School science clubs enter a robot-tour event. A small wheeled robot drives a programmed route over a floor grid, moves drinks bottles on the way and stops with an upright marker over a target point at a set time. Clubs need a kit that pupils of 11 to 18 can assemble, program and repair. A small maker will sell it to schools from a catalogue. It is a middle-priced product: a club pays for it from its yearly budget, so cost matters, but a robot that wanders off its route is worth nothing.

The robot must push a full half-litre bottle ahead of it, and also draw it back when it reverses. It is started and stopped by hand, and the stop must work even if the pupil's program hangs. Programs are loaded from a school laptop through an ordinary USB-C cable. The robot runs indoors on smooth hard floors, and may lie in a parked car at 50 °C. The cells must be of a kind sold in any shop and be changed without tools.

| Item | Target or limit |
|---|---|
| Volume | 200 kits a year |
| Length, width, height | at most 215, 190 and 170 mm |
| Mass with cells | at most 600 g |
| Supply | 6 V, household cells |
| Bottle | 0.5 kg, 60 to 70 mm across; takes 2 N to slide |
| Speed pushing a full bottle, fresh cells | at least 0.5 m/s |
| Wheel travel not seen by the measuring system | at most 1 mm at the tread |
| Marker | lower end within 10 mm of the floor; top at least 130 mm up |
| Firm press on a control | 10 N |

The designer's answer:

**What the bottle and the route ask for**

The bottle needs 2 N. I plan for 540 g, which is 5.3 N of weight. With a rubber tread at a friction of about 0.85, the tyres can push 5.3 × 0.85 = 4.5 N before they slip. Knocks aside, that is the most the drive can push with, so 4.5 N becomes the load for everything that touches the bottle.

The route depends on knowing how far each wheel has turned. Four driven wheels would scrub in every turn, and wheel travel would no longer give the heading. I use two driven wheels on one axle line and let the corners roll on balls. Swivel casters would swing round at each reversal and kick the nose aside. The four balls stand 0.7 mm above the floor, so they can't lift a tyre off it. The price is a rocking of 0.7 mm in 50, or 0.8°.

**The axle**

The wheels are bought, 60.3 mm across and 15.2 wide, with a half-inch square drive. Pushing 2 N takes 2 × 0.030 / 2 = 0.03 N·m at each wheel. A 25 mm gearmotor of 21.3:1 is rated at 0.05 N·m and gives 0.2 at stall, or about 0.13 once the cells sag. A tyre slips at 2.25 × 0.030 = 0.07 N·m, so the tyre gives way before the motor stalls. At 0.03 N·m the motor falls from 280 to 238 rpm at 6 V, which is 0.75 m/s.

The motors lie end to end with their backs 14 mm apart, which leaves room for the solder tags. An encoder on the motor's back would measure before the gearbox, and each degree of backlash there is 0.53 mm at the tread. I put the encoder at the outer end of the axle. A magnet sits in the hub's tip, facing a 14-bit angle chip, so one count is 189 / 16,384 = 0.012 mm. What the encoder can't see is the wheel's play on its square, 12.6 in 12.7 mm. That comes to about 0.5 mm at the tread on reversal.

The encoder needs a steady air gap and a centred magnet, so the axle gets a second support outside the wheel: an 8 × 12 × 3.5 ball bearing. A 14 mm bearing would leave only 0.7 mm between its seat and the pilot holes for the encoder's screws; this one leaves 1.7. The gearbox locates the axle endwise, and the hub's journal slides in the outer bearing with 0.3 mm of float.

Motor mount and encoder bracket are printed. Their two seats are then milled at the same height, 16.65 mm above their feet, so that the supports are level. Hub and ring are turned from acetal, since a printed journal would scatter too much for a bearing.

**A deck that is mostly holes**

The deck is 3 mm aluminium, 124 × 165 mm, with a closed slot for each wheel. Left solid between its functional holes it would weigh about 129 g. Cut away to 3 mm webs that run from hole to hole, it weighs about 58. The 71 g matter, because 540 + 71 = 611 g would break the limit. At 200 a year a laser cuts any outline without a tool. Holes close to an edge are drilled.

The front edge has a round recess that lets the bottle 21 mm into the deck. Without it the robot would be 213 mm long, 2 mm under the limit, and the bottle would swing wider in turns.

**Catching the bottle**

A gripper needs force to hold on. The bottle only has to slide, so a U of 6 × 6 mm section, 77 mm clear inside, pushes it from behind. To draw the bottle back, something must close the front. A gate that swings like a door about an upright axis would see 2 N × 62 mm = 0.12 N·m, and a micro servo is rated at 0.06. I turn the axis to lie along the direction of travel. The arm then drops from upright to level, and the bottle pushes at right angles to its motion. The servo lifts only the arm, about 0.002 N·m.

When the arm is down its tip lies in a fork on the far leg. Of 4.5 N, the fork takes 4.5 × 62 / 103 = 2.7 N. With the servo's end taken as a hinge, the arm bends by 2.7 × 41.5 = 112 N·mm at the bottle, or 8 MPa in its 6.6 × 3.5 section. PETG yields near 50.

The marker is a quarter-inch hardwood rod in a socket on the same guide, held by a set screw.

**Cells, board and cables**

Four AA cells give 6 V and can supply the 1.7 A drawn when pushing and shutting the gate; a small 9 V block couldn't. They snap into a holder in a tray on 30 mm standoffs, 1.15 mm above the motor cans, so the heaviest loose mass sits over the axle. Pulling the battery plug isolates the robot.

The controller lies behind the tray, where its buttons and plugs are free from above. The stop button clears a latch that holds all three drives off without the processor. The USB plug passes over one caster's screw with 0.18 mm to spare, so those screws have heads only 0.8 mm high; a button head would foul. The board's thickness may vary by 0.16 mm and the printed cap's adds to that, so the board needs taller spacers. Flat cables from the encoders go down behind each wheel, under the deck and up through its middle, clear of the tyres. No cable crosses a moving joint.

**Printing, and the order of building**

The guide, tray, mounts, brackets, cups and gate arm are printed. Moulds for six shapes would serve only 200 to 800 pieces a year each. PETG softens near 80 °C; PLA, near 60, would creep in the car.

Each drive is built up as a unit: motor, mount, hub, wheel, ring, bracket. It is lowered into the deck, and the bracket rides on the axle until the four screws below are tight. Casters, standoffs, tray, board, guide, marker and cells follow.

**Check against the brief**

- Volume: met; none of the kit's own pieces needs a mould.
- Size: met with the gate up or shut, at 192 × 172 × 151.5 mm over guide tips, encoder screws and marker. The servo could also swing the arm outward, past the width limit, so the guide needs a stop, which isn't in the model yet.
- Mass: met by estimate, 540 g of 600: motors 176, cells 92, deck 58, wheels 56 and the rest 158.
- Supply: met, four AA cells, changed by hand.
- Bottle: met by calculation. The rated torque pushes 3.3 N, and a 70 mm bottle has 7 mm of room across.
- Speed: met by calculation, 0.75 m/s at 6 V and 0.5 m/s down to about 4.3 V under load; cells that sag 2.1 V at 3 A still hold 4.8 V at 1.7 A.
- Unseen travel: to be tested. It is about 0.5 mm at nominal sizes, but a wheel moulded with its square 0.1 mm wider would double that and just miss the limit; the hub's square must then be cut larger.
- Marker: met. The lower end stays 5 to 6 mm up as the robot rocks, and the top is at 151.5 mm.
- 10 N press: to be tested. If one caster takes it all, its cap bends from a single screw: 10 × 12.5 / 6.0 = 21 MPa beside the screw's head. The section through the hole is narrower still, though it is clamped under the head. Unclamped it would see 10 × 15.2 / 2.2 = 69 MPa, over PETG's yield, so the cap needs a wider tip.
- Stop with a hung program: to be tested on the finished board.
- 50 °C: to be tested. The prints' material stands it, but the press fits in it may relax; if they do, the casters need a catch.
- Cost: not costed; to be priced for 200 kits before release.
- Pupils' assembly and repair: not shown; a club must try both.

Some weak spots stay open. The wheel slots are closed, so changing a tyre means taking off the tray and lifting out the whole drive. The bracket's holes leave 0.9 mm of metal beside the wheel slot, and the marker's hole leaves 1.15 mm to the recess. The rod can lean about 2 mm at its top, though its lower end hardly moves. A jammed wheel loads the hub's plastic flat with the full stall torque until the overload cut-out acts, within about 2 s. The pressure on that flat is still to be worked out.

design.py (build123d, millimetres) builds the pieces and their assembly, and ends with product, the parts list, where each made piece names the folder of its shop programs. Its other words: bodies: what moves as one, the first standing still; joins: how the copies of a body hold; joints: a tree, each at 0 in the pose drawn; rolls: how it runs on the floor; cables: drawn only; order: each copy with the way it comes from, and how far; show: about six seconds of the product at work; slack: loose by nature, but captive; along: threaded on before the wire is fixed; in_place: wound, tied or threaded where it sits; yearly: how many are made in a year; spec: the ratings, loads, sizes and flows of such a product; drives: what moves each axis; tools: tool points with their payload. Part 1 of 2:

FILE: design.py
"""Kit: two driven wheels, four ball casters, a bottle guide with a servo gate.

+x is the rear, +y the robot's right. The axle lies over the origin.
"""
import math

from build123d import *


# Screws
M3_CLEAR, M3_PILOT = 3.4, 2.5  # the pilots take thread-forming screws in the prints
M2_CLEAR, M2_FINE, M2_PILOT = 2.4, 2.2, 1.65
M3_SINK = 6.8  # countersink for ISO 10642
LEAD_IN = 0.3

# Fits
GRIP, FIRM_GRIP = 0.06, 0.1  # what a pressed-in part is larger than its seat
HAND_GRIP, SLIP = 0.03, 0.02  # pushed on by hand; slid on
PRINT_PLAY = 0.4  # what a printed pocket is larger than the part that drops into it

# Wheel: BaneBots T61, 2-3/8 x 0.6 inch
WHEEL_D, WHEEL_W, CORE_D, RIM_IN_D = 60.3, 15.2, 50.4, 45.6
BOSS_D, BOSS_W, WHEEL_WEB = 22, 12.6, 6
SQUARE, WHEEL_BORE = 12.7, 8.2  # the wheel's half-inch square pocket and its bore
TREAD_SEAM_W, TREAD_SEAM_H = 0.3, 0.1  # the mould's parting line
WHEEL_Y = 67.4
AXLE_Z = WHEEL_D / 2

# Frame
FRAME_L, FRAME_W, FRAME_T, FRAME_R = 124, 165, 3, 12
DECK_Z = 13.5
UNDER_Z = DECK_Z - FRAME_T
WEB, BORDER, PAD_R, WINDOW_R = 3, 5.8, 4.7, 3
SLOT_L, SLOT_IN_Y, SLOT_OUT_Y, SLOT_R = 55.6, 58.7, 77.5, 1.5
CORNER_WINDOW_X, WINDOWS_Y = 51, 59.3
POST_X, POST_Y, POST_L, POST_AF = 24.25, 28.25, 30, 5.5
CASTER_X, CASTER_Y = FRAME_L / 2 - FRAME_R, FRAME_W / 2 - FRAME_R
CUP_SCREW_X, CUP_SCREW_Y = 39.3, 59.7
MOUNT_SCREW_X, MOUNT_SCREW_Y, MOUNT_PAD_Y = 11, 50.5, 49
BRACKET_SCREW_X, BRACKET_SCREW_Y = 5, 79.6

# Gearmotor: 25GA-370, with its 4 mm D shaft and two M3 holes 17 apart
GEARBOX_D, GEARBOX_L, CAN_D, CAN_L = 25, 19, 24.4, 30.7
NOSE_D, NOSE_L, SHAFT_D, SHAFT_FLAT, SHAFT_L, FACE_HOLES = 7, 2.5, 4, 1.5, 12, 17
TAG_X, TAG_L = 9, 2.5
VENT_L, VENT_W, VENT_AT, DIMPLE_D, DIMPLE_AT = 4, 1.4, 3, 1.6, 3  # from the can's back; from its front
MOTOR_Y = 56.7  # the gearbox's face

# Motor mount
MOUNT_W, MOUNT_L, MOUNT_WALL, MOUNT_BORE = 28.6, 18.4, 2, GEARBOX_D + PRINT_PLAY
MOUNT_Y = MOTOR_Y + MOUNT_WALL  # its outer face
PILOT_D = NOSE_D + 2 * SLIP
AXLE_H = AXLE_Z - DECK_Z  # the mount's pilot and the bracket's seat are both cut to this height from their feet

# Hub, ring, bearing MR128ZZ and magnet
BEARING_BORE, BEARING_D, BEARING_W, BEARING_INNER_D = 8, 12, 3.5, 9  # small enough to leave the encoder's screws a wall
MAGNET_D, MAGNET_T = 4, 2
SQUARE_L, HUB_L, HUB_PLAY, HUB_CORNERS_D = 6, 19.8, 0.1, 17
HUB_Y = WHEEL_Y - SQUARE_L
HUB_D, HUB_TIP_D = BEARING_BORE - SLIP, 7.9  # the tip is relieved where the magnet swells it
HUB_BORE, HUB_FLAT, HUB_RELIEF_D = SHAFT_D + SLIP, SHAFT_FLAT + SLIP / 2, 1.5  # for the 4 mm D shaft
HUB_FLAT_W = 2 * math.sqrt((HUB_BORE / 2) ** 2 - HUB_FLAT ** 2)
HUB_BORE_L = MOTOR_Y + SHAFT_L - HUB_Y  # its floor stops on the shaft's end, which sets the magnet's air gap
HUB_VENT_D, HUB_CHAMFER = 2.5, 0.5  # the magnet is pushed out through the vent
GRUB_AT, GRUB_L = 3, 4
SEAT_D, SEAT_L = BEARING_D - GRIP, 3.2
BEARING_Y = SLOT_OUT_Y + SEAT_L - BEARING_W
END_FLOAT = 0.3  # the gearbox locates the axle; the journal slides this far in the outer bearing
RING_D, RING_Y = 12, WHEEL_Y + BOSS_W / 2
RING_L, RING_BORE = BEARING_Y - END_FLOAT - RING_Y, HUB_D - HAND_GRIP
RING_NOSE_D, RING_NOSE_L = BEARING_INNER_D, 0.3

# Encoder bracket and board
BRACKET_W, BRACKET_T, BRACKET_CROWN_D = 17.2, 3.9, 16.8
FOOT_T, FOOT_H, FOOT_SLOPE_H, WAIST_H = 5, 3, 5, 10
PILLAR_D, PILLAR_H = 4.2, 1.5
ENCODER_W, ENCODER_T, ENCODER_R, ENCODER_HOLES = 16, 1, 2, 12
ENCODER_Y = SLOT_OUT_Y + BRACKET_T + PILLAR_H + ENCODER_T  # its outer face
FLAP_L, FLAP_W, FLAP_H = 3.2, 5.4, 1
FLAP_X = (ENCODER_W - FLAP_L) / 2

# Casters
CUP_D, CUP_HOLE_D, CUP_BOTTOM_Z = 17.2, 17.5, 2.3
CAP_R, CAP_TIP_R, CAP_T = 8.9, 3.1, 2
CAP_L = math.hypot(CASTER_X - CUP_SCREW_X, CASTER_Y - CUP_SCREW_Y)
CASTER_D, CASTER_H, BALL_D, BALL_LIFT = 15, 9, 8, 0.7  # the lift keeps the weight on the tyres
POCKET_D = CASTER_D - FIRM_GRIP
WAFER_D, WAFER_H = 5.5, 0.8

# Tray, and the holder of four AA cells (IEC R6)
TRAY_L, TRAY_W, TRAY_H, TRAY_R, TRAY_WALL = 61, 68.5, 17.5, 3.2, 1.7
LEDGE_W, LEDGE_T, TRAY_BOSS_R, TRAY_BLEND_R = 2.4, 4, 6, 2
TRAY_Z = DECK_Z + POST_L
HOLDER_L, HOLDER_W, HOLDER_H, HOLDER_WALL = 57, 62.6, 13.5, 1.2
BAY_D, CELL_D, CELL_L, CELL_PITCH, CONTACT_T, EYELET_D = 14.6, 14.3, 50.3, 15.2, 0.8, 2.4
CELL_SPRING_L = HOLDER_L - 2 * HOLDER_WALL - CELL_L - CONTACT_T
HOLDER_Z = TRAY_Z + LEDGE_T
CELL_H = HOLDER_WALL + CELL_D / 2
HOLDER_SIDE_H = CELL_H + 3
BARB, BARB_L = 0.4, 12  # a barb on each side wall of the tray reaches this far over the holder
LEAD_OUT_X, LEAD_OUT_Y = 15.5, -17  # where the holder's leads leave its floor

# Guide and dowel
GUIDE_X, GUIDE_R, GUIDE_BAR, GUIDE_TIP_X = -79.5, 38.5, 6, -130
GUIDE_SCREW_ANGLE = 57.5
GUIDE_SCREW_X = GUIDE_X + (GUIDE_R + GUIDE_BAR / 2) * math.cos(math.radians(GUIDE_SCREW_ANGLE))
GUIDE_SCREW_Y = (GUIDE_R + GUIDE_BAR / 2) * math.sin(math.radians(GUIDE_SCREW_ANGLE))
FORK_H, FORK_WALL, FORK_GAP, FORK_BACK = 4, 1.7, 5.9, 1.4
LUG_X, LUG_T, LUG_R, BRIDGE_H = -112.7, 6, 1.6, 4
LUG_NOTCH_D = 4.2  # passes the head of an M2 cap screw
DOWEL_X, DOWEL_D, DOWEL_HOLE_D, DOWEL_TOP_Z = -36.5, 6.35, 6.7, 151.5
DOWEL_L = 146
SOCKET_D, SOCKET_W, SOCKET_H = 10, 15.6, 16
DOWEL_SCREW_H, INSERT_D, INSERT_L = 9.5, 4, 4  # heat-set insert M3 x 4

# Servo: MG90S with the single horn that comes with it, and the gate arm on that horn
SERVO_L, SERVO_W, SERVO_BACK, SERVO_FRONT = 22.8, 12.2, 18.2, 6.3  # back and front from the middle of the tabs
TAB_SPAN, TAB_T, TAB_HOLES = 32, 2.4, 28
TURRET_D, TURRET_H, OUTPUT_OFFSET = 11.8, 4, 5.5
SPLINE_D, SPLINE_ROOT_D, SPLINE_TEETH, SPLINE_L = 4.9, 4.4, 20, 3
SERVO_Y, SERVO_Z = 56.4, DECK_Z + BRIDGE_H + SERVO_W / 2
GATE_Y = SERVO_Y + OUTPUT_OFFSET
SPLINE_X = LUG_X - SERVO_FRONT - TURRET_H
ARM_L, ARM_W, ARM_T = 105, 6.6, 3.5
ARM_HUB_D, ARM_GAP = 10, 0.5
HORN_HUB_D, HORN_L, HORN_W, HORN_T, HORN_PLAY = 7, 14, 4, 1.4, 0.2
ARM_X = SPLINE_X - ARM_GAP

# Controller: its origin is midway between the two holes on the robot's centre line
BOARD_X, BOARD_W, BOARD_T, BOARD_R = 46, 30, 1.6, 3
BOARD_Y0, BOARD_Y1, BOARD_HOLES_X, BOARD_HOLES_Y, BOARD_HOLE_D = -23, 52, 24, 49, 3.2
SPACER_D, SPACER_H = 5.6, 3
BOARD_Z = DECK_Z + SPACER_H
PARTS_Z = BOARD_Z + BOARD_T
BUTTON_X, BUTTON_Y, BUTTON_W, BUTTON_H, BUTTON_PINS = 9, 36.8, 12, 3.5, (5, 12.5)  # Omron B3F-4050
PEG_PITCH, PEG_D, PEG_HOLE_D = 9, 1.6, 1.8  # its two locating pegs
STEM_W, STEM_TOP, STEM_HEAD_H, STEM_NECK_W, STEM_HOLE_D = 3.8, 7.3, 1.8, 2.4, 2  # its square stem
STEM_DISC_D, STEM_DISC_H, STEM_Z = 7, 2.3, BUTTON_H - 1.5
XH_X, XH_Y, XH_PITCH, XH_W, XH_H, XH_BACK, XH_MOUTH = 8.6, -18.7, 2.5, 7.4, 6.1, 2.2, 9.2  # JST S2B-XH-A
HEADER_Y, HEADER_PITCH, HEADER_BACK = -17.3, 2.54, 1.5
XT_X, XT_Y, XT_PITCH, XT_W, XT_L, XT_H, XT_DEPTH, XT_GRIP = -12.6, -10.1, 5, 5.2, 10.2, 10.7, 6, 6  # XT30
USB_Y, USB_W, USB_L, USB_H = 49.6, 8.94, 7.3, 3.26  # USB type C
FLAT_X, FLAT_Y, FLAT_L, FLAT_W, FLAT_H, FLAT_PITCH = 4.5, 8.7, 8.4, 3, 4.4, 0.5  # 6 ways
PIN_W, PIN_L = 0.64, 3

# A cable tie holds the motors' and the servo's leads on the web that runs to the left rear standoff
TIE_AT, TIE_W, TIE_T, BUNDLE_H = 20, 2.5, 1, 3.4
TIE_ANGLE = math.atan2(-POST_Y, POST_X)

SIDES = (-1, 1)
CORNERS = [(sx, sy) for sx in SIDES for sy in SIDES]
POSTS = [(sx * POST_X, sy * POST_Y) for sx, sy in CORNERS]
CASTERS = [(sx * CASTER_X, sy * CASTER_Y) for sx, sy in CORNERS]
CUP_SCREWS = [(sx * CUP_SCREW_X, sy * CUP_SCREW_Y) for sx, sy in CORNERS]
MOUNT_SCREWS = [(sx * MOUNT_SCREW_X, sy * MOUNT_SCREW_Y) for sy, sx in CORNERS]
BRACKET_SCREWS = [(sx * BRACKET_SCREW_X, sy * BRACKET_SCREW_Y) for sy, sx in CORNERS]
GUIDE_SCREWS = [(GUIDE_SCREW_X, sy * GUIDE_SCREW_Y) for sy in SIDES]
BOARD_HOLES = [(sx * BOARD_HOLES_X / 2, y) for sx in SIDES for y in (0, BOARD_HOLES_Y)]
BOARD_SCREWS = [(BOARD_X + x, y) for x, y in BOARD_HOLES]
ENCODER_SCREWS = [(sx * ENCODER_HOLES / 2, sy * ENCODER_HOLES / 2) for sx, sy in CORNERS]
CELL_YS = [(k - 1.5) * CELL_PITCH for k in range(4)]
UP = (Align.CENTER, Align.CENTER, Align.MIN)
DOWN = (Align.CENTER, Align.CENTER, Align.MAX)


def rims(part, radius, z):
    """The round edges of that radius at that height."""
    return [e for e in part.edges().filter_by(GeomType.CIRCLE) if abs(e.radius - radius) < 1e-3 and abs(e.arc_center.Z - z) < 1e-3 and abs(e.normal().Z) > 0.99]


# ---------------------------------------------------------------- made pieces

def frame_windows():
    """The lightening windows: what is left between the webs, which run from hole to hole."""
    edge = FRAME_L / 2 - BORDER
    near_in, far_in, near_out, far_out = BOARD_SCREWS
    webs = [(near_in, near_out), ((POST_X, -POST_Y), (-GUIDE_SCREW_X, -GUIDE_SCREW_Y)), (far_out, CUP_SCREWS[3])]
    for (sx, sy), post, cup_screw, caster in zip(CORNERS, POSTS, CUP_SCREWS, CASTERS):
        webs += [(post, (0, 0)), (post, (sx * MOUNT_SCREW_X, sy * MOUNT_SCREW_Y)), (cup_screw, caster)]
        webs += [(post, far_in if sx > 0 and sy > 0 else cup_screw), (post, near_in if sx > 0 else (DOWEL_X, 0))]
        if sx < 0:
            webs.append((post, (GUIDE_SCREW_X, sy * GUIDE_SCREW_Y)))
    with BuildSketch() as field:
        Polygon((edge, -GUIDE_SCREW_Y), (edge, WINDOWS_Y), (-CORNER_WINDOW_X, WINDOWS_Y), (-edge, GUIDE_SCREW_Y), (-edge, -GUIDE_SCREW_Y),
                (-CORNER_WINDOW_X, -WINDOWS_Y), (CORNER_WINDOW_X, -WINDOWS_Y), align=None)
        for (x0, y0), (x1, y1) in webs:
            with Locations(((x0 + x1) / 2, (y0 + y1) / 2)):
                Rectangle(math.hypot(x1 - x0, y1 - y0), WEB, rotation=math.degrees(math.atan2(y1 - y0, x1 - x0)), mode=Mode.SUBTRACT)
        with Locations((DOWEL_X, 0)):
            Circle(DOWEL_HOLE_D / 2 + WEB, mode=Mode.SUBTRACT)
        with Locations((GUIDE_X, 0)):
            Circle(GUIDE_R + WEB, mode=Mode.SUBTRACT)
        with Locations(*[(0, sy * (SLOT_IN_Y + SLOT_OUT_Y) / 2) for sy in SIDES]):
            RectangleRounded(SLOT_L + 2 * WEB, SLOT_OUT_Y - SLOT_IN_Y + 2 * WEB, SLOT_R + WEB, mode=Mode.SUBTRACT)
        with Locations(*[(0, sy * (MOUNT_PAD_Y + SLOT_IN_Y) / 2) for sy in SIDES]):
            Rectangle(MOUNT_W, SLOT_IN_Y - MOUNT_PAD_Y, mode=Mode.SUBTRACT)
        with Locations((far_in[0], far_in[1])):
            Rectangle(2 * PAD_R, WINDOWS_Y - far_in[1], align=(Align.CENTER, Align.MIN), mode=Mode.SUBTRACT)
        # a short slot between each wheel and caster
        x0, y0, y1 = SLOT_L / 2 + WEB, WINDOWS_Y + WEB, FRAME_W / 2 - WEB
        with Locations(*[(sx * (x0 + CUP_SCREW_X + 1) / 2, sy * (y0 + y1) / 2) for sx, sy in CORNERS]):
            Rectangle(CUP_SCREW_X + 1 - x0, y1 - y0)
        with Locations(*CASTERS):
            Circle(CUP_HOLE_D / 2 + WEB, mode=Mode.SUBTRACT)
        with Locations(*POSTS, *CUP_SCREWS, *MOUNT_SCREWS, *BOARD_SCREWS):
            Circle(PAD_R, mode=Mode.SUBTRACT)
    windows = [f for f in field.faces() if f.area > 2 * math.pi * WINDOW_R ** 2]
    return [Face(f.outer_wire().offset_2d(-WINDOW_R).offset_2d(WINDOW_R)) for f in windows]


def make_frame():
    windows = frame_windows()
    with BuildPart() as frame:
        with BuildSketch():
            RectangleRounded(FRAME_L, FRAME_W, FRAME_R)
            with Locations((GUIDE_X, 0)):
                Circle(GUIDE_R, mode=Mode.SUBTRACT)  # recess for the bottle
            with Locations(*[(0, sy * (SLOT_IN_Y + SLOT_OUT_Y) / 2) for sy in SIDES]):
                RectangleRounded(SLOT_L, SLOT_OUT_Y - SLOT_IN_Y, SLOT_R, mode=Mode.SUBTRACT)
            add(windows, mode=Mode.SUBTRACT)
            with Locations(*CASTERS):
                Circle(CUP_HOLE_D / 2, mode=Mode.SUBTRACT)
            with Locations((DOWEL_X, 0)):
                Circle(DOWEL_HOLE_D / 2, mode=Mode.SUBTRACT)
        extrude(amount=FRAME_T)
        with Locations(*POSTS, *MOUNT_SCREWS, *BOARD_SCREWS, *GUIDE_SCREWS, *CUP_SCREWS):
            Hole(M3_CLEAR / 2)
        with Locations(*BRACKET_SCREWS):
            Hole(M2_CLEAR / 2)
    return frame.part


def make_motor_mount():
    """z runs outward along the axle and is 0 on the outer face; y is up."""
    with BuildPart() as mount:
        with BuildSketch():
            Circle(MOUNT_W / 2)
            Rectangle(MOUNT_W, AXLE_H, align=(Align.CENTER, Align.MAX))
        extrude(amount=-MOUNT_L)
        with Locations((0, 0, -MOUNT_WALL)):
            Cylinder(MOUNT_BORE / 2, MOUNT_L, align=DOWN, mode=Mode.SUBTRACT)
        Hole(PILOT_D / 2)  # centres the gearbox
        with GridLocations(FACE_HOLES, 0, 2, 1):
            Hole(M3_CLEAR / 2)
        chamfer(rims(mount, MOUNT_BORE / 2, -MOUNT_L) + rims(mount, PILOT_D / 2, -MOUNT_WALL), LEAD_IN)
        with Locations(Plane.XZ.offset(AXLE_H)):
            with Locations(*[(sx * MOUNT_SCREW_X, MOUNT_SCREW_Y - MOUNT_Y) for sx in SIDES]):
                CounterSinkHole(M3_PILOT / 2, M3_PILOT / 2 + LEAD_IN, 7.5, 90)
    return mount.part


def make_hub():
    """z runs outward from the inner face of the square. The D bore takes the torque; the grub screw, from +y, takes up its play and holds the hub on"""
    pocket, square, mouth = (MAGNET_D - GRIP) / 2, SQUARE - HUB_PLAY, HUB_BORE / 2 + LEAD_IN
    with BuildPart() as hub:
        Cylinder(HUB_CORNERS_D / 2, SQUARE_L, align=UP)
        Cylinder(HUB_D / 2, HUB_L - MAGNET_T, align=UP)
        Cylinder(HUB_TIP_D / 2, HUB_L, align=UP)
        chamfer(rims(hub, HUB_CORNERS_D / 2, SQUARE_L) + rims(hub, HUB_TIP_D / 2, HUB_L), HUB_CHAMFER)
        Box(square, square, HUB_L, align=UP, mode=Mode.INTERSECT)
        Hole(HUB_VENT_D / 2)
        with BuildSketch():
            Circle(HUB_BORE / 2)
            with Locations((0, HUB_FLAT)):
                Rectangle(HUB_BORE, HUB_BORE, align=(Align.CENTER, Align.MIN), mode=Mode.SUBTRACT)
            with Locations((0, HUB_FLAT - HUB_RELIEF_D / 2)):
                SlotCenterToCenter(HUB_FLAT_W, HUB_RELIEF_D)  # room for the flat's two corners
        extrude(amount=HUB_BORE_L, mode=Mode.SUBTRACT)
        Cone(mouth, 0, mouth, align=UP, mode=Mode.SUBTRACT)
        with Locations((0, 0, HUB_L)):
            CounterSinkHole(pocket, pocket + LEAD_IN, MAGNET_T, 90)
        with BuildSketch(Plane.XZ):
            with Locations((0, GRUB_AT)):
                Circle(3 / 2)  # M3
        extrude(amount=-SQUARE, mode=Mode.SUBTRACT)
    return hub.part


def make_hub_ring():
    """Holds the wheel on the square; its nose can meet the bearing's inner ring only."""
    with BuildPart() as ring:
        Cylinder(RING_D / 2, RING_L - RING_NOSE_L, align=UP)
        Cylinder(RING_NOSE_D / 2, RING_L, align=UP)
        Hole(RING_BORE / 2)
        chamfer(rims(ring, RING_BORE / 2, 0), LEAD_IN)
    return ring.part


def make_encoder_bracket():
    """z runs outward along the axle from the inner face; y is up."""
    half, crown = BRACKET_W / 2, BRACKET_CROWN_D / 2
    with BuildPart() as bracket:
        with BuildSketch():
            Polygon((-half, -AXLE_H), (half, -AXLE_H), (half, WAIST_H - AXLE_H), (crown - 0.1, -1), (0.1 - crown, -1), (-half, WAIST_H - AXLE_H), align=None)
            Circle(crown)
        extrude(amount=BRACKET_T)
        with BuildSketch(Plane.YZ):
            Polygon((-AXLE_H, 0), (FOOT_SLOPE_H - AXLE_H, 0), (FOOT_SLOPE_H - AXLE_H, BRACKET_T), (FOOT_H - AXLE_H, FOOT_T), (-AXLE_H, FOOT_T), align=None)
        extrude(amount=half, both=True)
        with Locations(*ENCODER_SCREWS):
            Cylinder(PILLAR_D / 2, BRACKET_T + PILLAR_H, align=UP)
        with BuildSketch(Plane.XZ):  # seat for the MR128 bearing, with a shoulder for its outer ring
            r = SEAT_D / 2
            Polygon((0, 0), (r + LEAD_IN, 0), (r, LEAD_IN), (r, SEAT_L), (r - 0.3, SEAT_L), (r - 0.7, BRACKET_T), (0, BRACKET_T), align=None)
        revolve(axis=Axis.Z, mode=Mode.SUBTRACT)
        with Locations(*[(x, y, BRACKET_T + PILLAR_H) for x, y in ENCODER_SCREWS]):
            Hole(M2_PILOT / 2, 4.6)
        with Locations(Plane.XZ.offset(AXLE_H)):
            with Locations(*[(sx * BRACKET_SCREW_X, BRACKET_SCREW_Y - SLOT_OUT_Y) for sx in SIDES]):
                Hole(M2_PILOT / 2, 5.6)
    return bracket.part


def make_caster_cup():
    """z is 0 on the frame's top; the cap's tip points along +x."""
    lean = math.asin((CAP_R - CAP_TIP_R) / CAP_L)
    s, c = math.sin(lean), math.cos(lean)
    depth = DECK_Z - CUP_BOTTOM_Z
    with BuildPart() as cup:
        with BuildSketch():
            with BuildLine():
                heel = ThreePointArc((CAP_R * s, CAP_R * c), (-CAP_R, 0), (CAP_R * s, -CAP_R * c))
                tip = ThreePointArc((CAP_L + CAP_TIP_R * s, -CAP_TIP_R * c), (CAP_L + CAP_TIP_R, 0), (CAP_L + CAP_TIP_R * s, CAP_TIP_R * c))
                Line(heel @ 1, tip @ 0)
                Line(tip @ 1, heel @ 0)
            make_face()
        extrude(amount=CAP_T)
        Cylinder(CUP_D / 2, depth, align=DOWN)
        with Locations((0, 0, -depth)):
            Cylinder(POCKET_D / 2, CASTER_H, align=UP, mode=Mode.SUBTRACT)  # the caster's load bears on its floor
        chamfer(rims(cup, POCKET_D / 2, -depth), LEAD_IN)
        with Locations((CAP_L, 0)):
            Hole(M3_CLEAR / 2)
    return cup.part


def make_tray():
    opening_l, opening_w = TRAY_L - 2 * (TRAY_WALL + LEDGE_W), TRAY_W - 2 * (TRAY_WALL + LEDGE_W)
    with BuildPart() as tray:
        with BuildSketch():
            RectangleRounded(TRAY_L, TRAY_W, TRAY_R)
        extrude(amount=TRAY_H)
        with BuildSketch(Plane.XY.offset(LEDGE_T)):
            RectangleRounded(TRAY_L - 2 * TRAY_WALL, TRAY_W - 2 * TRAY_WALL, TRAY_R - TRAY_WALL)
        extrude(amount=TRAY_H, mode=Mode.SUBTRACT)
        with BuildSketch() as opening:
            Rectangle(opening_l, opening_w)
            with Locations(*POSTS):
                Circle(TRAY_BOSS_R, mode=Mode.SUBTRACT)
            fillet([v for v in opening.vertices() if abs(abs(v.X) - opening_l / 2) < 1e-3 or abs(abs(v.Y) - opening_w / 2) < 1e-3], TRAY_BLEND_R)
        extrude(amount=LEDGE_T, mode=Mode.SUBTRACT)
        with Locations(*[(x, y, LEDGE_T) for x, y in POSTS]):
            CounterSinkHole(M3_CLEAR / 2, M3_SINK / 2, LEDGE_T, 90)
        # the barbs' 45 degree undersides centre the holder and keep it down; the walls spring aside to let it in and out
        wall, tip, catch = TRAY_W / 2 - TRAY_WALL, HOLDER_W / 2 - BARB, LEDGE_T + HOLDER_SIDE_H + BARB + SLIP
        with BuildSketch(Plane.YZ):
            Polygon((wall, catch - wall + tip), (wall, TRAY_H), (tip + 2 * BARB, TRAY_H), (tip, catch + LEAD_IN), (tip, catch), align=None)
            mirror(about=Plane.YZ)
        extrude(amount=BARB_L / 2, both=True)
    return tray.part


def make_guide():
    """The origin is the centre of the bow, on the underside."""
    tip, lug, dowel = GUIDE_TIP_X - GUIDE_X, LUG_X - GUIDE_X, DOWEL_X - GUIDE_X
    outer, lug_top = GUIDE_R + GUIDE_BAR, BRIDGE_H + SERVO_W
    span = 2 * (SERVO_Y - GUIDE_R)
    with BuildPart() as guide:
        with BuildSketch():
            Circle(outer)
            Rectangle(2 * outer, 2 * outer, align=(Align.MAX, Align.CENTER), mode=Mode.SUBTRACT)
            Rectangle(-tip, 2 * outer, align=(Align.MAX, Align.CENTER))
        extrude(amount=GUIDE_BAR)
        with BuildSketch():
            with Locations((dowel, 0)):
                SlotOverall(SOCKET_W, SOCKET_D, rotation=90)
        extrude(amount=SOCKET_H)
        with BuildSketch():
            Circle(GUIDE_R)
            Rectangle(-tip, 2 * GUIDE_R, align=(Align.MAX, Align.CENTER))
        extrude(amount=SOCKET_H, mode=Mode.SUBTRACT)
        # fork that takes the gate's tip
        back = tip + FORK_WALL + FORK_GAP
        with BuildSketch(Plane.XZ.offset(GUIDE_R)):
            with Locations((tip, GUIDE_BAR)):
                Rectangle(FORK_WALL, FORK_H, align=(Align.MIN, Align.MIN))
            with Locations((back, GUIDE_BAR)):
                Rectangle(FORK_BACK + FORK_H, FORK_H, align=(Align.MIN, Align.MIN))
            with Locations((back + FORK_BACK + FORK_H, GUIDE_BAR + FORK_H)):
                Circle(FORK_H, mode=Mode.SUBTRACT)
        extrude(amount=GUIDE_BAR)
        fillet(guide.edges().filter_by(Axis.Y).filter_by_position(Axis.Z, GUIDE_BAR + FORK_H - 0.01, GUIDE_BAR + FORK_H + 0.01), 0.5)
        # two slotted lugs on a bridge take the servo's tabs
        with BuildSketch(Plane.XY):
            with Locations((lug, SERVO_Y)):
                RectangleRounded(LUG_T, span, LUG_R)
        extrude(amount=lug_top)
        with Locations((lug, SERVO_Y, BRIDGE_H)):
            Box(SERVO_BACK * 2, SERVO_L + PRINT_PLAY, lug_top, align=UP, mode=Mode.SUBTRACT)
            with Locations((-PRINT_PLAY / 2, 0)):  # the tabs lie on the rear cheeks
                Box(TAB_T + PRINT_PLAY, TAB_SPAN + PRINT_PLAY, lug_top, align=UP, mode=Mode.SUBTRACT)
        with BuildSketch(Plane.YZ.offset(lug)):
            with Locations(*[(SERVO_Y + s * TAB_HOLES / 2, SERVO_Z - DECK_Z) for s in SIDES]):
                Circle(M2_CLEAR / 2)
        extrude(amount=LUG_T, both=True, mode=Mode.SUBTRACT)
        # the bolts' heads pass through the front cheeks and bear on the tabs; each notch opens toward the servo under a 45 degree roof
        r, eave, mouth = LUG_NOTCH_D / 2, LUG_NOTCH_D / 2 * math.sin(math.radians(45)), (TAB_HOLES - SERVO_L) / 2
        with BuildSketch(Plane.YZ.offset(lug)):
            for s in SIDES:
                with Locations((SERVO_Y + s * TAB_HOLES / 2, SERVO_Z - DECK_Z)):
                    Circle(r)
                    Polygon(*[(s * y, z) for y, z in ((0, -r), (eave, eave), (-mouth, 2 * eave + mouth), (-mouth, -r))][::s], align=None)
        extrude(amount=-LUG_T, mode=Mode.SUBTRACT)
        # dowel socket with its set screw, and the two bolts to the frame
        with Locations((dowel, 0, SOCKET_H)):
            CounterSinkHole(DOWEL_HOLE_D / 2, DOWEL_HOLE_D / 2 + LEAD_IN, SOCKET_H, 90)
        with BuildSketch(Plane.XZ):
            with Locations((dowel, DOWEL_SCREW_H)):
                Circle(INSERT_D / 2)
        extrude(amount=SOCKET_D, mode=Mode.SUBTRACT)
        with Locations(*[(x - GUIDE_X, y) for x, y in GUIDE_SCREWS]):
            Hole(M3_CLEAR / 2)
    return guide.part


def make_gate_arm():
    """z runs forward along the servo's output; the arm lies along +y. The horn lies in its front and bears the bottle's push."""
    reach = ARM_L - ARM_W / 2
    with BuildPart() as arm:
        with BuildSketch():
            with Locations((0, reach / 2)):
                SlotCenterToCenter(reach, ARM_W, rotation=90)
            Circle(ARM_HUB_D / 2)
        extrude(amount=ARM_T)
        with BuildSketch(Plane.XY.offset(ARM_T)):
            with Locations((0, HORN_L / 2)):
                SlotCenterToCenter(HORN_L, HORN_W + HORN_PLAY, rotation=90)
        extrude(amount=-HORN_T, mode=Mode.SUBTRACT)
        with Locations((0, 0, ARM_T)):
            CounterSinkHole((HORN_HUB_D + HORN_PLAY) / 2, (HORN_HUB_D + HORN_PLAY) / 2 + LEAD_IN, ARM_T, 90)
    return arm.part


def make_dowel():
    with BuildPart() as dowel:
        Cylinder(DOWEL_D / 2, DOWEL_L, align=UP)
    return dowel.part


BUTTON_LEGS = [(sx * BUTTON_PINS[0] / 2, sy * BUTTON_PINS[1] / 2) for sx, sy in CORNERS]
BUTTON_PEGS = [(s * PEG_PITCH / 2, 0) for s in SIDES]
XH_LEGS = [(s * XH_PITCH / 2, 0) for s in SIDES]
HEADER_LEGS = [(k * HEADER_PITCH, 0) for k in (-1, 0, 1)]
XT_LEGS = [(0, s * XT_PITCH / 2) for s in SIDES]


def make_controller():
    with BuildPart() as board:
        with BuildSketch():
            with Locations((0, (BOARD_Y0 + BOARD_Y1) / 2)):
                RectangleRounded(BOARD_W, BOARD_Y1 - BOARD_Y0, BOARD_R)
        extrude(amount=BOARD_T)
        with Locations(*BOARD_HOLES):
            Hole(BOARD_HOLE_D / 2)
        with Locations(*[(s * BUTTON_X + x, BUTTON_Y + y) for s in SIDES for x, y in BUTTON_LEGS]):
            Hole(1.2 / 2)
        with Locations(*[(s * BUTTON_X + x, BUTTON_Y) for s in SIDES for x, _ in BUTTON_PEGS]):
            Hole(PEG_HOLE_D / 2)
        with Locations(*[(s * XH_X + x, XH_Y) for s in SIDES for x, _ in XH_LEGS], *[(x, HEADER_Y) for x, _ in HEADER_LEGS]):
            Hole(1 / 2)
        with Locations(*[(XT_X, XT_Y + y) for _, y in XT_LEGS]):
            Hole(1.8 / 2)
    return board.part


def make_encoder_board():
    with BuildPart() as board:
        with BuildSketch():
            RectangleRounded(ENCODER_W, ENCODER_W, ENCODER_R)
        extrude(amount=ENCODER_T)
        with Locations(*ENCODER_SCREWS):
            Hole(M2_FINE / 2)
    return board.part


# ---------------------------------------------------------------- bought units

def make_wheel_core():
    """z runs outward from the wheel's middle plane."""
    with BuildPart() as core:
        with BuildSketch(Plane.XZ) as section:
            half = [(WHEEL_BORE / 2, BOSS_W / 2), (BOSS_D / 2 - 0.5, BOSS_W / 2), (BOSS_D / 2, WHEEL_WEB / 2), (RIM_IN_D / 2 - 0.5, WHEEL_WEB / 2), (RIM_IN_D / 2, WHEEL_W / 2), (CORE_D / 2, WHEEL_W / 2)]
            Polygon(*[(r, -z) for r, z in half], *half[::-1], align=None)
            for corner, radius in ((1, 1.5), (2, 2), (3, 3), (4, 1)):
                r, z = half[corner]
                fillet([v for v in section.vertices() if abs(v.X - r) < 1e-3 and abs(abs(v.Y) - z) < 1e-3], radius)
        revolve(axis=Axis.Z)
        Box(SQUARE, SQUARE, BOSS_W, align=DOWN, mode=Mode.SUBTRACT)
    return core.part


def make_tyre():
    with BuildPart() as tyre:
        Cylinder(WHEEL_D / 2, WHEEL_W)
        fillet(tyre.edges().filter_by(GeomType.CIRCLE), 0.4)
        Cylinder(WHEEL_D / 2, TREAD_SEAM_W, mode=Mode.SUBTRACT)
        Cylinder(WHEEL_D / 2 - TREAD_SEAM_H, TREAD_SEAM_W)
        Hole(CORE_D / 2)
    return tyre.part


def make_gearmotor():
    """z runs along the shaft from the gearbox's face."""
    back = -GEARBOX_L - CAN_L
    with BuildPart() as motor:
        with Locations((0, 0, -GEARBOX_L)):
            Cylinder(CAN_D / 2, CAN_L, align=DOWN)
        fillet(rims(motor, CAN_D / 2, -GEARBOX_L), 1)  # the can's drawn edge leaves a seam behind the gearbox
        fillet(rims(motor, CAN_D / 2, back), 0.5)
        with Locations((0, 0, back + VENT_AT)):
            with PolarLocations(CAN_D / 2, 2, 35):
                Box(2, VENT_W, VENT_L, mode=Mode.SUBTRACT)
        with Locations((0, 0, -GEARBOX_L - DIMPLE_AT)):
            with PolarLocations(CAN_D / 2, 4, 70):
                Cylinder(DIMPLE_D / 2, 1, rotation=(0, 90, 0), mode=Mode.SUBTRACT)  # the magnets' stops
        Cylinder(GEARBOX_D / 2, GEARBOX_L, align=DOWN)
        Cylinder(NOSE_D / 2, NOSE_L, align=UP)
        with Locations((0, 0, back)):
            Cylinder(CAN_D / 2 - 0.9, 0.3, align=UP, mode=Mode.SUBTRACT)  # brush cap
            with Locations((0, 0, 0.3)):
                Cylinder(3.2, 1.8, align=DOWN)  # rear bush
                with GridLocations(2 * TAG_X, 0, 2, 1):
                    Box(0.5, 2, TAG_L + 0.3, align=DOWN)  # solder tags
        with Locations((0, 0, NOSE_L)):
            Hole(SHAFT_D / 2 + 0.02, NOSE_L + 6)
        with GridLocations(FACE_HOLES, 0, 2, 1):
            Hole(3 / 2, 5.5)
    return motor.part


def make_motor_shaft():
    with BuildPart() as shaft:
        with Locations((0, 0, -6)):
            Cylinder(SHAFT_D / 2, SHAFT_L + 6, align=UP)
        chamfer(rims(shaft, SHAFT_D / 2, SHAFT_L), LEAD_IN)
        with Locations((0, SHAFT_FLAT, NOSE_L + 1.5)):
            Box(SHAFT_D, SHAFT_D, SHAFT_L, align=(Align.CENTER, Align.MIN, Align.MIN), mode=Mode.SUBTRACT)
    return shaft.part


def make_ring(bore, outside, width):
    with BuildPart() as ring:
        Cylinder(outside / 2, width, align=UP)
        Hole(bore / 2)
    return ring.part


def make_bearing_inner():
    return make_ring(BEARING_BORE, BEARING_INNER_D, BEARING_W)


def make_bearing_outer():
    """With its balls and shields"""
    with BuildPart() as ring:
        Cylinder(BEARING_D / 2, BEARING_W, align=UP)
        Hole(BEARING_INNER_D / 2 + 0.05)
        with Locations((0, 0, 0), (0, 0, BEARING_W)):
            Cylinder(11.2 / 2, 0.4, mode=Mode.SUBTRACT)
    return ring.part


def make_magnet():
    with BuildPart() as magnet:
        Cylinder(MAGNET_D / 2, MAGNET_T, align=UP)
        chamfer(magnet.edges().filter_by(GeomType.CIRCLE), 0.15)
    return magnet.part


def make_caster_housing():
    with BuildPart() as housing:
        Cylinder(CASTER_D / 2, CASTER_H, align=UP)
        chamfer(housing.edges().filter_by(GeomType.CIRCLE), LEAD_IN)
        with Locations((0, 0, BALL_LIFT + BALL_D / 2 - CUP_BOTTOM_Z)):
            Sphere(BALL_D / 2 + 0.05, mode=Mode.SUBTRACT)
    return housing.part


def make_caster_ball():
    with BuildPart() as ball:
        Sphere(BALL_D / 2)
    return ball.part


def make_servo():
    """z runs forward along the output from the middle of the tabs; x points to the output's end."""
    with BuildPart() as servo:
        with BuildSketch(Plane.XY.offset(-SERVO_BACK)):
            RectangleRounded(SERVO_L, SERVO_W, 0.6)
        extrude(amount=SERVO_BACK + SERVO_FRONT)
        Box(TAB_SPAN, SERVO_W, TAB_T)
        with Locations((OUTPUT_OFFSET, 0, SERVO_FRONT)):
            Cylinder(TURRET_D / 2 - 0.05, TURRET_H, align=UP)
            with Locations((-6, 0)):
                Cylinder(2.8, TURRET_H, align=UP)  # over the second gear
        with GridLocations(TAB_HOLES, 0, 2, 1):
            Hole(M2_FINE / 2)
        with Locations((OUTPUT_OFFSET, 0, SERVO_FRONT + TURRET_H)):
            Hole(SPLINE_D / 2 + 0.05, 4)
    return servo.part


def spline_points():
    """The servo's 20-tooth output spline."""
    step = math.pi / SPLINE_TEETH
    return [((SPLINE_ROOT_D if k % 2 else SPLINE_D) / 2 * math.cos(k * step), (SPLINE_ROOT_D if k % 2 else SPLINE_D) / 2 * math.sin(k * step)) for k in range(2 * SPLINE_TEETH)]


def make_servo_output():
    with BuildPart() as output:
        Cylinder(SPLINE_D / 2, 4, align=DOWN)
        with BuildSketch():
            Polygon(*spline_points(), align=None)
        extrude(amount=SPLINE_L)
        with Locations((0, 0, SPLINE_L)):
            Hole(2.5 / 2, 5.5)
    return output.part


def make_servo_horn():
    """In the gate arm's coordinates.."""
    with BuildPart() as horn:
        Cylinder(HORN_HUB_D / 2, ARM_T, align=UP)
        with BuildSketch(Plane.XY.offset(ARM_T)):
            with Locations((0, HORN_L / 2)):
                SlotCenterToCenter(HORN_L, HORN_W, rotation=90)
            with Locations(*[(0, HORN_L - 2 * k) for k in range(5)]):
                Circle(0.5, mode=Mode.SUBTRACT)
        extrude(amount=-HORN_T)
        with BuildSketch():
            Polygon(*spline_points(), align=None)
        extrude(amount=SPLINE_L - ARM_GAP, mode=Mode.SUBTRACT)
        Hole(2.7 / 2)
    return horn.part


def make_standoff():
    with BuildPart() as standoff:
        with BuildSketch():
            RegularPolygon(POST_AF / 2, 6, major_radius=False, rotation=30)
        extrude(amount=POST_L)
        Hole(3 / 2)
    return standoff.part


def make_cell_holder():
    inside = HOLDER_L - 2 * HOLDER_WALL
    with BuildPart() as holder:
        with BuildSketch():
            RectangleRounded(HOLDER_L, HOLDER_W, 1.5)
        extrude(amount=HOLDER_H)
        with BuildSketch(Plane.YZ):
            with Locations(*[(y, HOLDER_WALL + BAY_D / 2) for y in CELL_YS]):
                Circle(BAY_D / 2)
                Rectangle(BAY_D, HOLDER_H, align=(Align.CENTER, Align.MIN))
            with Locations((0, CELL_H - 2)):
                Rectangle(3 * CELL_PITCH, HOLDER_H, align=(Align.CENTER, Align.MIN))
            with Locations((0, HOLDER_SIDE_H)):
                Rectangle(HOLDER_W, HOLDER_H, align=(Align.CENTER, Align.MIN))
        extrude(amount=inside / 2, both=True, mode=Mode.SUBTRACT)
        with BuildSketch(Plane.YZ):  # lips that reach over the cells' middle
            Rectangle(HOLDER_W, HOLDER_SIDE_H, align=(Align.CENTER, Align.MIN))
            with Locations(*[(y, HOLDER_WALL + BAY_D / 2) for y in CELL_YS]):
                Circle(BAY_D / 2, mode=Mode.SUBTRACT)
        extrude(amount=7, both=True)
        with BuildSketch(Plane.YZ):
            with Locations(*[(y, CELL_H) for y in CELL_YS]):
                Circle(EYELET_D / 2 - 0.01)
        extrude(amount=HOLDER_L, both=True, mode=Mode.SUBTRACT)
    return holder.part


def make_cell_spring():
    with BuildPart() as spring:
        Cone(4, 2.5, CELL_SPRING_L, align=UP)
        Cone(3.4, 1.9, CELL_SPRING_L, align=UP, mode=Mode.SUBTRACT)
        Cylinder(3.6, 0.4, align=UP)
        Cylinder(EYELET_D / 2, HOLDER_WALL, align=DOWN)
    return spring.part


def make_cell_contact():
    with BuildPart() as contact:
        Cylinder(3, CONTACT_T, align=UP)
        Cylinder(EYELET_D / 2, CONTACT_T + HOLDER_WALL, align=UP)
    return contact.part


def make_cell():
    """IEC R6."""
    with BuildPart() as cell:
        Cylinder(CELL_D / 2, CELL_L - 1.2, align=UP)
        fillet(cell.edges().filter_by(GeomType.CIRCLE), 0.5)
        Cylinder(5.1 / 2, CELL_L, align=UP)
    return cell.part


# The board's plugs and buttons stand on z = 0, its top face.

def make_button():
    with BuildPart() as button:
        with BuildSketch() as plan:
            Rectangle(BUTTON_W, BUTTON_W)
            chamfer(plan.vertices(), 0.8)
        extrude(amount=BUTTON_H)
        with Locations((0, 0, BUTTON_H)):
            Box(BUTTON_W - 2, BUTTON_W - 2, 0.3, align=DOWN, mode=Mode.SUBTRACT)
            with GridLocations(8, 8, 2, 2):
                Cylinder(0.7, 0.3, align=DOWN)
            Hole(3.55, 1.5)
        with Locations(*[(x, y, 1.5) for x, y in BUTTON_LEGS]):
            Box(0.8, 0.7, PIN_L + 1.5, align=DOWN)
        with Locations(*BUTTON_PEGS):
            Cylinder(PEG_D / 2, 1.5, align=DOWN)
        with Locations(*[(s * BUTTON_W / 2, 0, BUTTON_H) for s in SIDES]):
            Box(0.8, 1.6, 1.6, align=DOWN, mode=Mode.SUBTRACT)  # side notches
    return button.part


def make_button_plate():
    """The steel cover, staked on four pips."""
    with BuildPart() as plate:
        Box(BUTTON_W - 2, BUTTON_W - 2, 0.25, align=UP)
        with GridLocations(8, 8, 2, 2):
            Hole(0.7)
        Hole(3.55)
    return plate.part


def make_button_stem():
    top = STEM_TOP - STEM_Z
    with BuildPart() as stem:
        Cylinder(STEM_DISC_D / 2, STEM_DISC_H, align=UP)
        chamfer(rims(stem, STEM_DISC_D / 2, STEM_DISC_H), 0.2)
        Box(STEM_NECK_W, STEM_NECK_W, top, align=UP)
        with Locations((0, 0, top)):
            Box(STEM_W, STEM_W, STEM_HEAD_H, align=DOWN)
        chamfer(stem.edges().group_by(Axis.Z)[-1], LEAD_IN)
        with Locations((0, 0, top)):
            Hole(STEM_HOLE_D / 2, 1.5)
    return stem.part


def make_motor_socket():
    """JST XH, two ways, side entry; the mouth faces -y."""
    with BuildPart() as socket:
        with BuildSketch(Plane.YZ):
            Polygon((-XH_MOUTH, 0), (XH_BACK, 0), (XH_BACK, 2.5), (-XH_BACK, 4.2), (-XH_BACK, XH_H), (-XH_MOUTH, XH_H), align=None)
        extrude(amount=XH_W / 2, both=True)
        with Locations((0, -XH_BACK, 0)):
            Box(XH_W - 1.6, 2 * XH_BACK, XH_H, align=(Align.CENTER, Align.MIN, Align.MIN), mode=Mode.SUBTRACT)
        with Locations((0, -XH_MOUTH, 0.8)):
            Box(XH_W - 1.4, 5.5, XH_H - 1.6, align=(Align.CENTER, Align.MIN, Align.MIN), mode=Mode.SUBTRACT)
            Box(3.6, 3.8, XH_H, align=(Align.CENTER, Align.MIN, Align.MIN), mode=Mode.SUBTRACT)  # keyway
        with Locations((0, 2.2 - XH_MOUTH, 1.5)):
            Box(XH_W, 2.4, 0.8, mode=Mode.SUBTRACT)  # side windows
        with Locations(*[(x, PIN_W / 2, 3.4) for x, _ in XH_LEGS]):
            Box(PIN_W, 8, PIN_W, align=(Align.CENTER, Align.MAX, Align.MAX))
            Box(PIN_W, PIN_W, 3.4 + PIN_L, align=(Align.CENTER, Align.MAX, Align.MAX))
    return socket.part


def make_motor_plug():
    """JST XHP-2, in the socket's coordinates.."""
    with BuildPart() as plug:
        with Locations((0, 5.5 - XH_MOUTH, 0.85)):
            Box(XH_W - 1.5, 7.5, XH_H - 1.7, align=(Align.CENTER, Align.MAX, Align.MIN))
        with Locations((0, 3.7 - XH_MOUTH, 1)):
            Box(3.4, 5.7, XH_H - 1.2, align=(Align.CENTER, Align.MAX, Align.MIN))  # key
        with Locations(*[(x, 5.5 - XH_MOUTH, 3.4 - PIN_W / 2) for x, _ in XH_LEGS]):
            Box(PIN_W - GRIP, 5, PIN_W - GRIP, align=(Align.CENTER, Align.MAX, Align.CENTER), mode=Mode.SUBTRACT)
    return plug.part


def make_servo_header():
    """Three angled pins at 2.54, pointing to -y."""
    with BuildPart() as header:
        with Locations(*[(x, -HEADER_BACK, 0) for x, _ in HEADER_LEGS]):
            Box(HEADER_PITCH, HEADER_PITCH, HEADER_PITCH, align=(Align.CENTER, Align.MAX, Align.MIN))
        with Locations(*[(x, PIN_W / 2, (HEADER_PITCH + PIN_W) / 2) for x, _ in HEADER_LEGS]):
            Box(PIN_W, 10.3, PIN_W, align=(Align.CENTER, Align.MAX, Align.MAX))
            Box(PIN_W, PIN_W, 1.6 + PIN_L, align=(Align.CENTER, Align.MAX, Align.MAX))
    return header.part


def make_servo_plug():
    """JR plug, in the header's coordinates.."""
    face = -HEADER_BACK - HEADER_PITCH
    with BuildPart() as plug:
        with Locations((0, face, 0.02)):
            Box(7.8, 14, 2.5, align=(Align.CENTER, Align.MAX, Align.MIN))
        chamfer(plug.edges().filter_by(Axis.Y).group_by(Axis.Z)[-1], 0.5)
        with Locations(*[(x, face, HEADER_PITCH / 2) for x, _ in HEADER_LEGS]):
            Box(PIN_W - GRIP, 7, PIN_W - GRIP, align=(Align.CENTER, Align.MAX, Align.CENTER), mode=Mode.SUBTRACT)
    return plug.part


def xt30_points(inset):
    """The XT30's outline; the bevelled end, +y, is minus."""
    w, l, bevel = XT_W / 2 - inset, XT_L / 2 - inset, 1.5 - inset / 2
    return [(-w, -l), (w, -l), (w, l - bevel), (w - bevel, l), (bevel - w, l), (-w, l - bevel)]


def make_battery_socket():
    with BuildPart() as socket:
        with BuildSketch():
            Polygon(*xt30_points(0), align=None)
        extrude(amount=XT_H)
        with BuildSketch(Plane.XY.offset(XT_H)):
            Polygon(*xt30_points(0.5), align=None)
        extrude(amount=-XT_DEPTH, mode=Mode.SUBTRACT)
        with BuildSketch():  # step round the foot
            Polygon(*xt30_points(0), align=None)
            Polygon(*xt30_points(0.2), align=None, mode=Mode.SUBTRACT)
        extrude(amount=2, mode=Mode.SUBTRACT)
        with Locations(*XT_LEGS):
            Cylinder(1, XT_H - 1, align=UP)
            Cylinder(0.8, PIN_L, align=DOWN)
    return socket.part


def make_battery_plug():
    """z is 0 on the socket's mouth.."""
    with BuildPart() as plug:
        with BuildSketch():
            Polygon(*xt30_points(0), align=None)
        extrude(amount=XT_GRIP)
        with BuildSketch():
            Polygon(*xt30_points(0.52), align=None)
        extrude(amount=0.2 - XT_DEPTH)
        with Locations(*[(x, y, -0.5) for x, y in XT_LEGS]):
            Cylinder(1 - GRIP / 2, XT_DEPTH, align=DOWN, mode=Mode.SUBTRACT)
    return plug.part


def make_usb_socket():
    """USB type C; the mouth faces +y."""
    with BuildPart() as socket:
        with BuildSketch(Plane.XZ):
            with Locations((0, USB_H / 2)):
                RectangleRounded(USB_W, USB_H, 1.2)
        extrude(amount=USB_L / 2, both=True)
        with BuildSketch(Plane.XZ.offset(-USB_L / 2)):
            with Locations((0, USB_H / 2)):
                RectangleRounded(8.34, 2.56, 1)
                Rectangle(6.7, 0.7, mode=Mode.SUBTRACT)
        extrude(amount=6.2, mode=Mode.SUBTRACT)
        with Locations((0, 0, USB_H)):  # the shell's seam and its two stops
            Box(0.15, USB_L, 0.2, mode=Mode.SUBTRACT)
            with Locations(*[(s * 2, -1.5) for s in SIDES]):
                Box(1, 0.8, 0.4, mode=Mode.SUBTRACT)
    return socket.part

def make_flat_socket():
    """Upright flat-cable socket with its slide lock."""
    with BuildPart() as socket:
        Box(FLAT_L - 1.4, FLAT_W, FLAT_H - 1.4, align=UP)
        with Locations((0, 0, FLAT_H)):
            Box(FLAT_L, FLAT_W - 0.6, 1.4, align=DOWN)
            Box(3.6, 0.4, 3, align=DOWN, mode=Mode.SUBTRACT)
        with Locations((0, -FLAT_W / 2)):
            Box(3.6, 0.4, FLAT_H - 1, align=UP)  # front plate
    return socket.part


def make_flap_socket():
    """Low flat-cable socket with a flap; the mouth faces +x."""
    with BuildPart() as socket:
        Box(FLAP_L, FLAP_W, FLAP_H, align=UP)
        with Locations((FLAP_L / 2, 0, FLAP_H / 2)):
            Box(4, 3.6, 0.35, mode=Mode.SUBTRACT)
    return socket.part


# ---------------------------------------------------------------- fasteners

def make_cable_tie():
    """x runs along the web; z is 0 on the frame's underside."""
    with BuildPart() as tie:
        with BuildSketch(Plane.YZ):
            with Locations((0, (FRAME_T + BUNDLE_H) / 2)):
                RectangleRounded(WEB + 2 * TIE_T, FRAME_T + BUNDLE_H + 2 * TIE_T, TIE_T)
                Rectangle(WEB, FRAME_T + BUNDLE_H, mode=Mode.SUBTRACT)
        extrude(amount=TIE_W / 2, both=True)
        Box(4.5, 4.5, 3.5, align=DOWN)  # head
    return tie.part


def make_screw(d, length, head):
    """head: "button" (ISO 7380), "cap" (ISO 4762), "wafer" (ultra-low), "sunk" (ISO 10642) or "grub" (ISO 4026)."""
    r = d / 2
    with BuildPart() as screw:
        with BuildSketch(Plane.XZ):
            with BuildLine():
                tip = [(0, -length), (0.77 * r, -length), (r, 0.12 * d - length)]
                if head == "button":
                    top, key = 0.55 * d, 2 / 3 * d
                    Polyline((0.42 * d, top), (0, top), *tip, (r, 0), (0.95 * d, 0), (0.95 * d, 0.08 * d))
                    RadiusArc((0.95 * d, 0.08 * d), (0.42 * d, top), -d)
                elif head == "cap":
                    top, key = d, 0.75 * d
                    Polyline(*tip, (r, 0), (0.95 * d, 0), (0.95 * d, 0.9 * d), (0.87 * d, top), (0, top), close=True)
                elif head == "wafer":
                    top, key = WAFER_H, d / 2
                    Polyline(*tip, (r, 0), (WAFER_D / 2, 0), (WAFER_D / 2, top), (0, top), close=True)
                elif head == "sunk":
                    top, key = 0, 2 / 3 * d
                    Polyline(*tip, (r, -0.62 * d), (1.12 * d, 0), (0, 0), close=True)
                else:
                    top, key = 0, d / 2
                    Polyline(*tip, (r, 0), (0, 0), close=True)
            make_face()
        revolve(axis=Axis.Z)
        with BuildSketch(Plane.XY.offset(top)):
            RegularPolygon(key / 2, 6, major_radius=False)
        extrude(amount=-0.4 * d, mode=Mode.SUBTRACT)
    return screw.part


def make_insert():
    with BuildPart() as insert:
        Cylinder(INSERT_D / 2, INSERT_L, align=DOWN)
        Hole(3 / 2)
    return insert.part


def make_nut(d, across, height, collar=0):
    with BuildPart() as nut:
        with BuildSketch():
            RegularPolygon(across / 2, 6, major_radius=False)
        extrude(amount=height)
        if collar:
            Cylinder(across / 2 - 0.2, height + collar, align=UP)
        Hole(d / 2)
    return nut.part


# ---------------------------------------------------------------- places

def on_axle(side, y):
    """z outward along the axle, y up."""
    return Plane((0, side * y, AXLE_Z), x_dir=(-side, 0, 0), z_dir=(0, side, 0)).location


def on_encoder(side):
    """The board's parts face the wheel, and its socket the rear."""
    return Plane((0, side * ENCODER_Y, AXLE_Z), x_dir=(1, 0, 0), z_dir=(0, -side, 0)).location


def on_servo(x, y):
    """z forward, y down."""
    return Plane((x, y, SERVO_Z), x_dir=(0, 1, 0), z_dir=(-1, 0, 0)).location


def on_board(x, y, z=0):
    return Location((BOARD_X + x, y, PARTS_Z + z))


def from_below(x, y):
    return Location((x, y, UNDER_Z), (180, 0, 0))


def in_holder(k, along):
    """Along cell k from its spring's end wall; the cells lie head to tail."""
    way = 1 if k % 2 else -1
    return Plane((way * (along + HOLDER_WALL - HOLDER_L / 2), CELL_YS[k], HOLDER_Z + CELL_H), z_dir=(way, 0, 0)).location


if __name__ == "__main__":
    mount, hub, ring, bracket, cup = make_motor_mount(), make_hub(), make_hub_ring(), make_encoder_bracket(), make_caster_cup()
    core, tyre, motor, shaft, magnet = make_wheel_core(), make_tyre(), make_gearmotor(), make_motor_shaft(), make_magnet()
    inner, outer, housing, ball = make_bearing_inner(), make_bearing_outer(), make_caster_housing(), make_caster_ball()
    encoder, flap, standoff, spacer = make_encoder_board(), make_flap_socket(), make_standoff(), make_ring(BOARD_HOLE_D, SPACER_D, SPACER_H)
    button, plate, stem, flat = make_button(), make_button_plate(), make_button_stem(), make_flat_socket()
    xh_socket, xh_plug, cell, spring, contact = make_motor_socket(), make_motor_plug(), make_cell(), make_cell_spring(), make_cell_contact()
    m3x6, m3x8, m3x10, m3x12, m3x14 = (make_screw(3, length, "button") for length in (6, 8, 10, 12, 14))
    m2x5, m2x8 = (make_screw(2, length, "cap") for length in (5, 8))
    wafer, sunk, grub = make_screw(3, 10, "wafer"), make_screw(3, 10, "sunk"), make_screw(3, GRUB_L, "grub")
    lock_nut, m2_nut = make_nut(3, 5.5, 2.4, 1.6), make_nut(2, 4, 1.6, 0.6)
    assembly = Compound(children=[
        Location((0, 0, UNDER_Z)) * make_frame(),  # Frame-1
        *[on_axle(s, MOUNT_Y) * mount for s in SIDES],  # Motor mount
        *[on_axle(s, MOTOR_Y) * motor for s in SIDES],  # Gearmotor
        *[on_axle(s, MOTOR_Y) * shaft for s in SIDES],  # Motor shaft
        *[on_axle(s, MOUNT_Y) * Location((k * FACE_HOLES / 2, 0)) * m3x6 for s, k in CORNERS],  # Motor screw
        *[from_below(x, y) * m3x10 for x, y in MOUNT_SCREWS],  # Mount screw
        *[on_axle(s, HUB_Y) * hub for s in SIDES],  # Hub
        *[Location((0, s * (HUB_Y + GRUB_AT), AXLE_Z + SHAFT_FLAT + GRUB_L)) * grub for s in SIDES],  # Grub screw
        *[on_axle(s, WHEEL_Y) * core for s in SIDES],  # Wheel core
        *[on_axle(s, WHEEL_Y) * tyre for s in SIDES],  # Tyre
        *[on_axle(s, RING_Y) * ring for s in SIDES],  # Hub ring
        *[on_axle(s, BEARING_Y) * inner for s in SIDES],  # Bearing inner ring
        *[on_axle(s, BEARING_Y) * outer for s in SIDES],  # Bearing outer ring
        *[on_axle(s, HUB_Y + HUB_L - MAGNET_T) * magnet for s in SIDES],  # Magnet
        *[on_axle(s, SLOT_OUT_Y) * bracket for s in SIDES],  # Encoder bracket
        *[from_below(x, y) * m2x8 for x, y in BRACKET_SCREWS],  # Bracket screw
        *[on_encoder(s) * encoder for s in SIDES],  # Encoder board
        *[on_encoder(s) * Location((FLAP_X, 0, ENCODER_T)) * flap for s in SIDES],  # Flap socket
        *[on_axle(s, ENCODER_Y) * Location(at) * m2x5 for s in SIDES for at in ENCODER_SCREWS],  # Encoder screw
        *[Location((x, y, DECK_Z), (0, 0, math.degrees(math.atan2(v - y, u - x)))) * cup for (x, y), (u, v) in zip(CASTERS, CUP_SCREWS)],  # Caster cup
        *[Location((x, y, CUP_BOTTOM_Z)) * housing for x, y in CASTERS],  # Caster housing
        *[Location((x, y, BALL_LIFT + BALL_D / 2)) * ball for x, y in CASTERS],  # Caster ball
        *[Location((x, y, DECK_Z + CAP_T)) * wafer for x, y in CUP_SCREWS],  # Cup screw
        *[from_below(x, y) * lock_nut for x, y in CUP_SCREWS],  # Cup nut
        *[Location((x, y, DECK_Z)) * standoff for x, y in POSTS],  # Standoff
        *[from_below(x, y) * m3x8 for x, y in POSTS],  # Standoff screw
        Location((0, 0, TRAY_Z)) * make_tray(),  # Tray-1
        *[Location((x, y, HOLDER_Z - 0.04)) * sunk for x, y in POSTS],  # Tray screw
        Location((0, 0, HOLDER_Z)) * make_cell_holder(),  # Cell holder-1
        *[in_holder(k, 0) * spring for k in range(4)],  # Cell spring
        *[in_holder(k, CELL_SPRING_L + CELL_L) * contact for k in range(4)],  # Cell contact
        *[in_holder(k, CELL_SPRING_L) * cell for k in range(4)],  # Cell
        Location((BOARD_X, 0, BOARD_Z)) * make_controller(),  # Controller-1
        *[Location((x, y, DECK_Z)) * spacer for x, y in BOARD_SCREWS],  # Board spacer
        *[Location((x, y, PARTS_Z)) * m3x12 for x, y in BOARD_SCREWS],  # Board screw
        *[from_below(x, y) * Location((0, 0, 0), (0, 0, 30)) * lock_nut for x, y in BOARD_SCREWS],  # Board nut
        *[on_board(s * BUTTON_X, BUTTON_Y) * button for s in SIDES],  # Button
        *[on_board(s * BUTTON_X, BUTTON_Y, BUTTON_H - 0.3) * plate for s in SIDES],  # Button cover
        *[on_board(s * BUTTON_X, BUTTON_Y, STEM_Z) * stem for s in SIDES],  # Button stem
        *[on_board(s * XH_X, XH_Y) * xh_socket for s in SIDES],  # Motor socket
        *[on_board(s * XH_X, XH_Y) * xh_plug for s in SIDES],  # Motor plug
        on_board(0, HEADER_Y) * make_servo_header(),  # Servo header-1
        on_board(0, HEADER_Y) * make_servo_plug(),  # Servo plug-1
        on_board(XT_X, XT_Y) * make_battery_socket(),  # Battery socket-1
        on_board(XT_X, XT_Y, XT_H) * make_battery_plug(),  # Battery plug-1
        on_board(0, USB_Y) * make_usb_socket(),  # USB socket-1
        *[on_board(s * FLAT_X, FLAT_Y) * flat for s in SIDES],  # Flat cable socket
        Location((GUIDE_X, 0, DECK_Z)) * make_guide(),  # Guide-1
        *[Location((x, y, DECK_Z + GUIDE_BAR)) * m3x14 for x, y in GUIDE_SCREWS],  # Guide screw
        *[from_below(x, y) * lock_nut for x, y in GUIDE_SCREWS],  # Guide nut
        Location((DOWEL_X, 0, DOWEL_TOP_Z - DOWEL_L)) * make_dowel(),  # Dowel-1
        Location((DOWEL_X, -DOWEL_HOLE_D / 2 - INSERT_L, DECK_Z + DOWEL_SCREW_H), (90, 0, 0)) * make_insert(),  # Insert-1
        Location((DOWEL_X, 0.04 - DOWEL_D / 2 - GRUB_L, DECK_Z + DOWEL_SCREW_H), (90, 0, 0)) * grub,  # Dowel screw-1
        on_servo(LUG_X, SERVO_Y) * make_servo(),  # Servo-1
        on_servo(SPLINE_X, GATE_Y) * make_servo_output(),  # Servo output-1
        *[on_servo(LUG_X - TAB_T / 2, SERVO_Y + s * TAB_HOLES / 2) * m2x8 for s in SIDES],  # Servo screw
        *[Location((LUG_X + LUG_T / 2, SERVO_Y + s * TAB_HOLES / 2, SERVO_Z), (0, 90, 0)) * m2_nut for s in SIDES],  # Servo nut
        on_servo(ARM_X, GATE_Y) * Location((0, 0, 0), (0, 0, 180)) * make_gate_arm(),  # Gate arm-1
        on_servo(ARM_X, GATE_Y) * Location((0, 0, 0), (0, 0, 180)) * make_servo_horn(),  # Servo horn-1
        on_servo(ARM_X - ARM_T, GATE_Y) * make_screw(2.5, 5, "button"),  # Arm screw-1
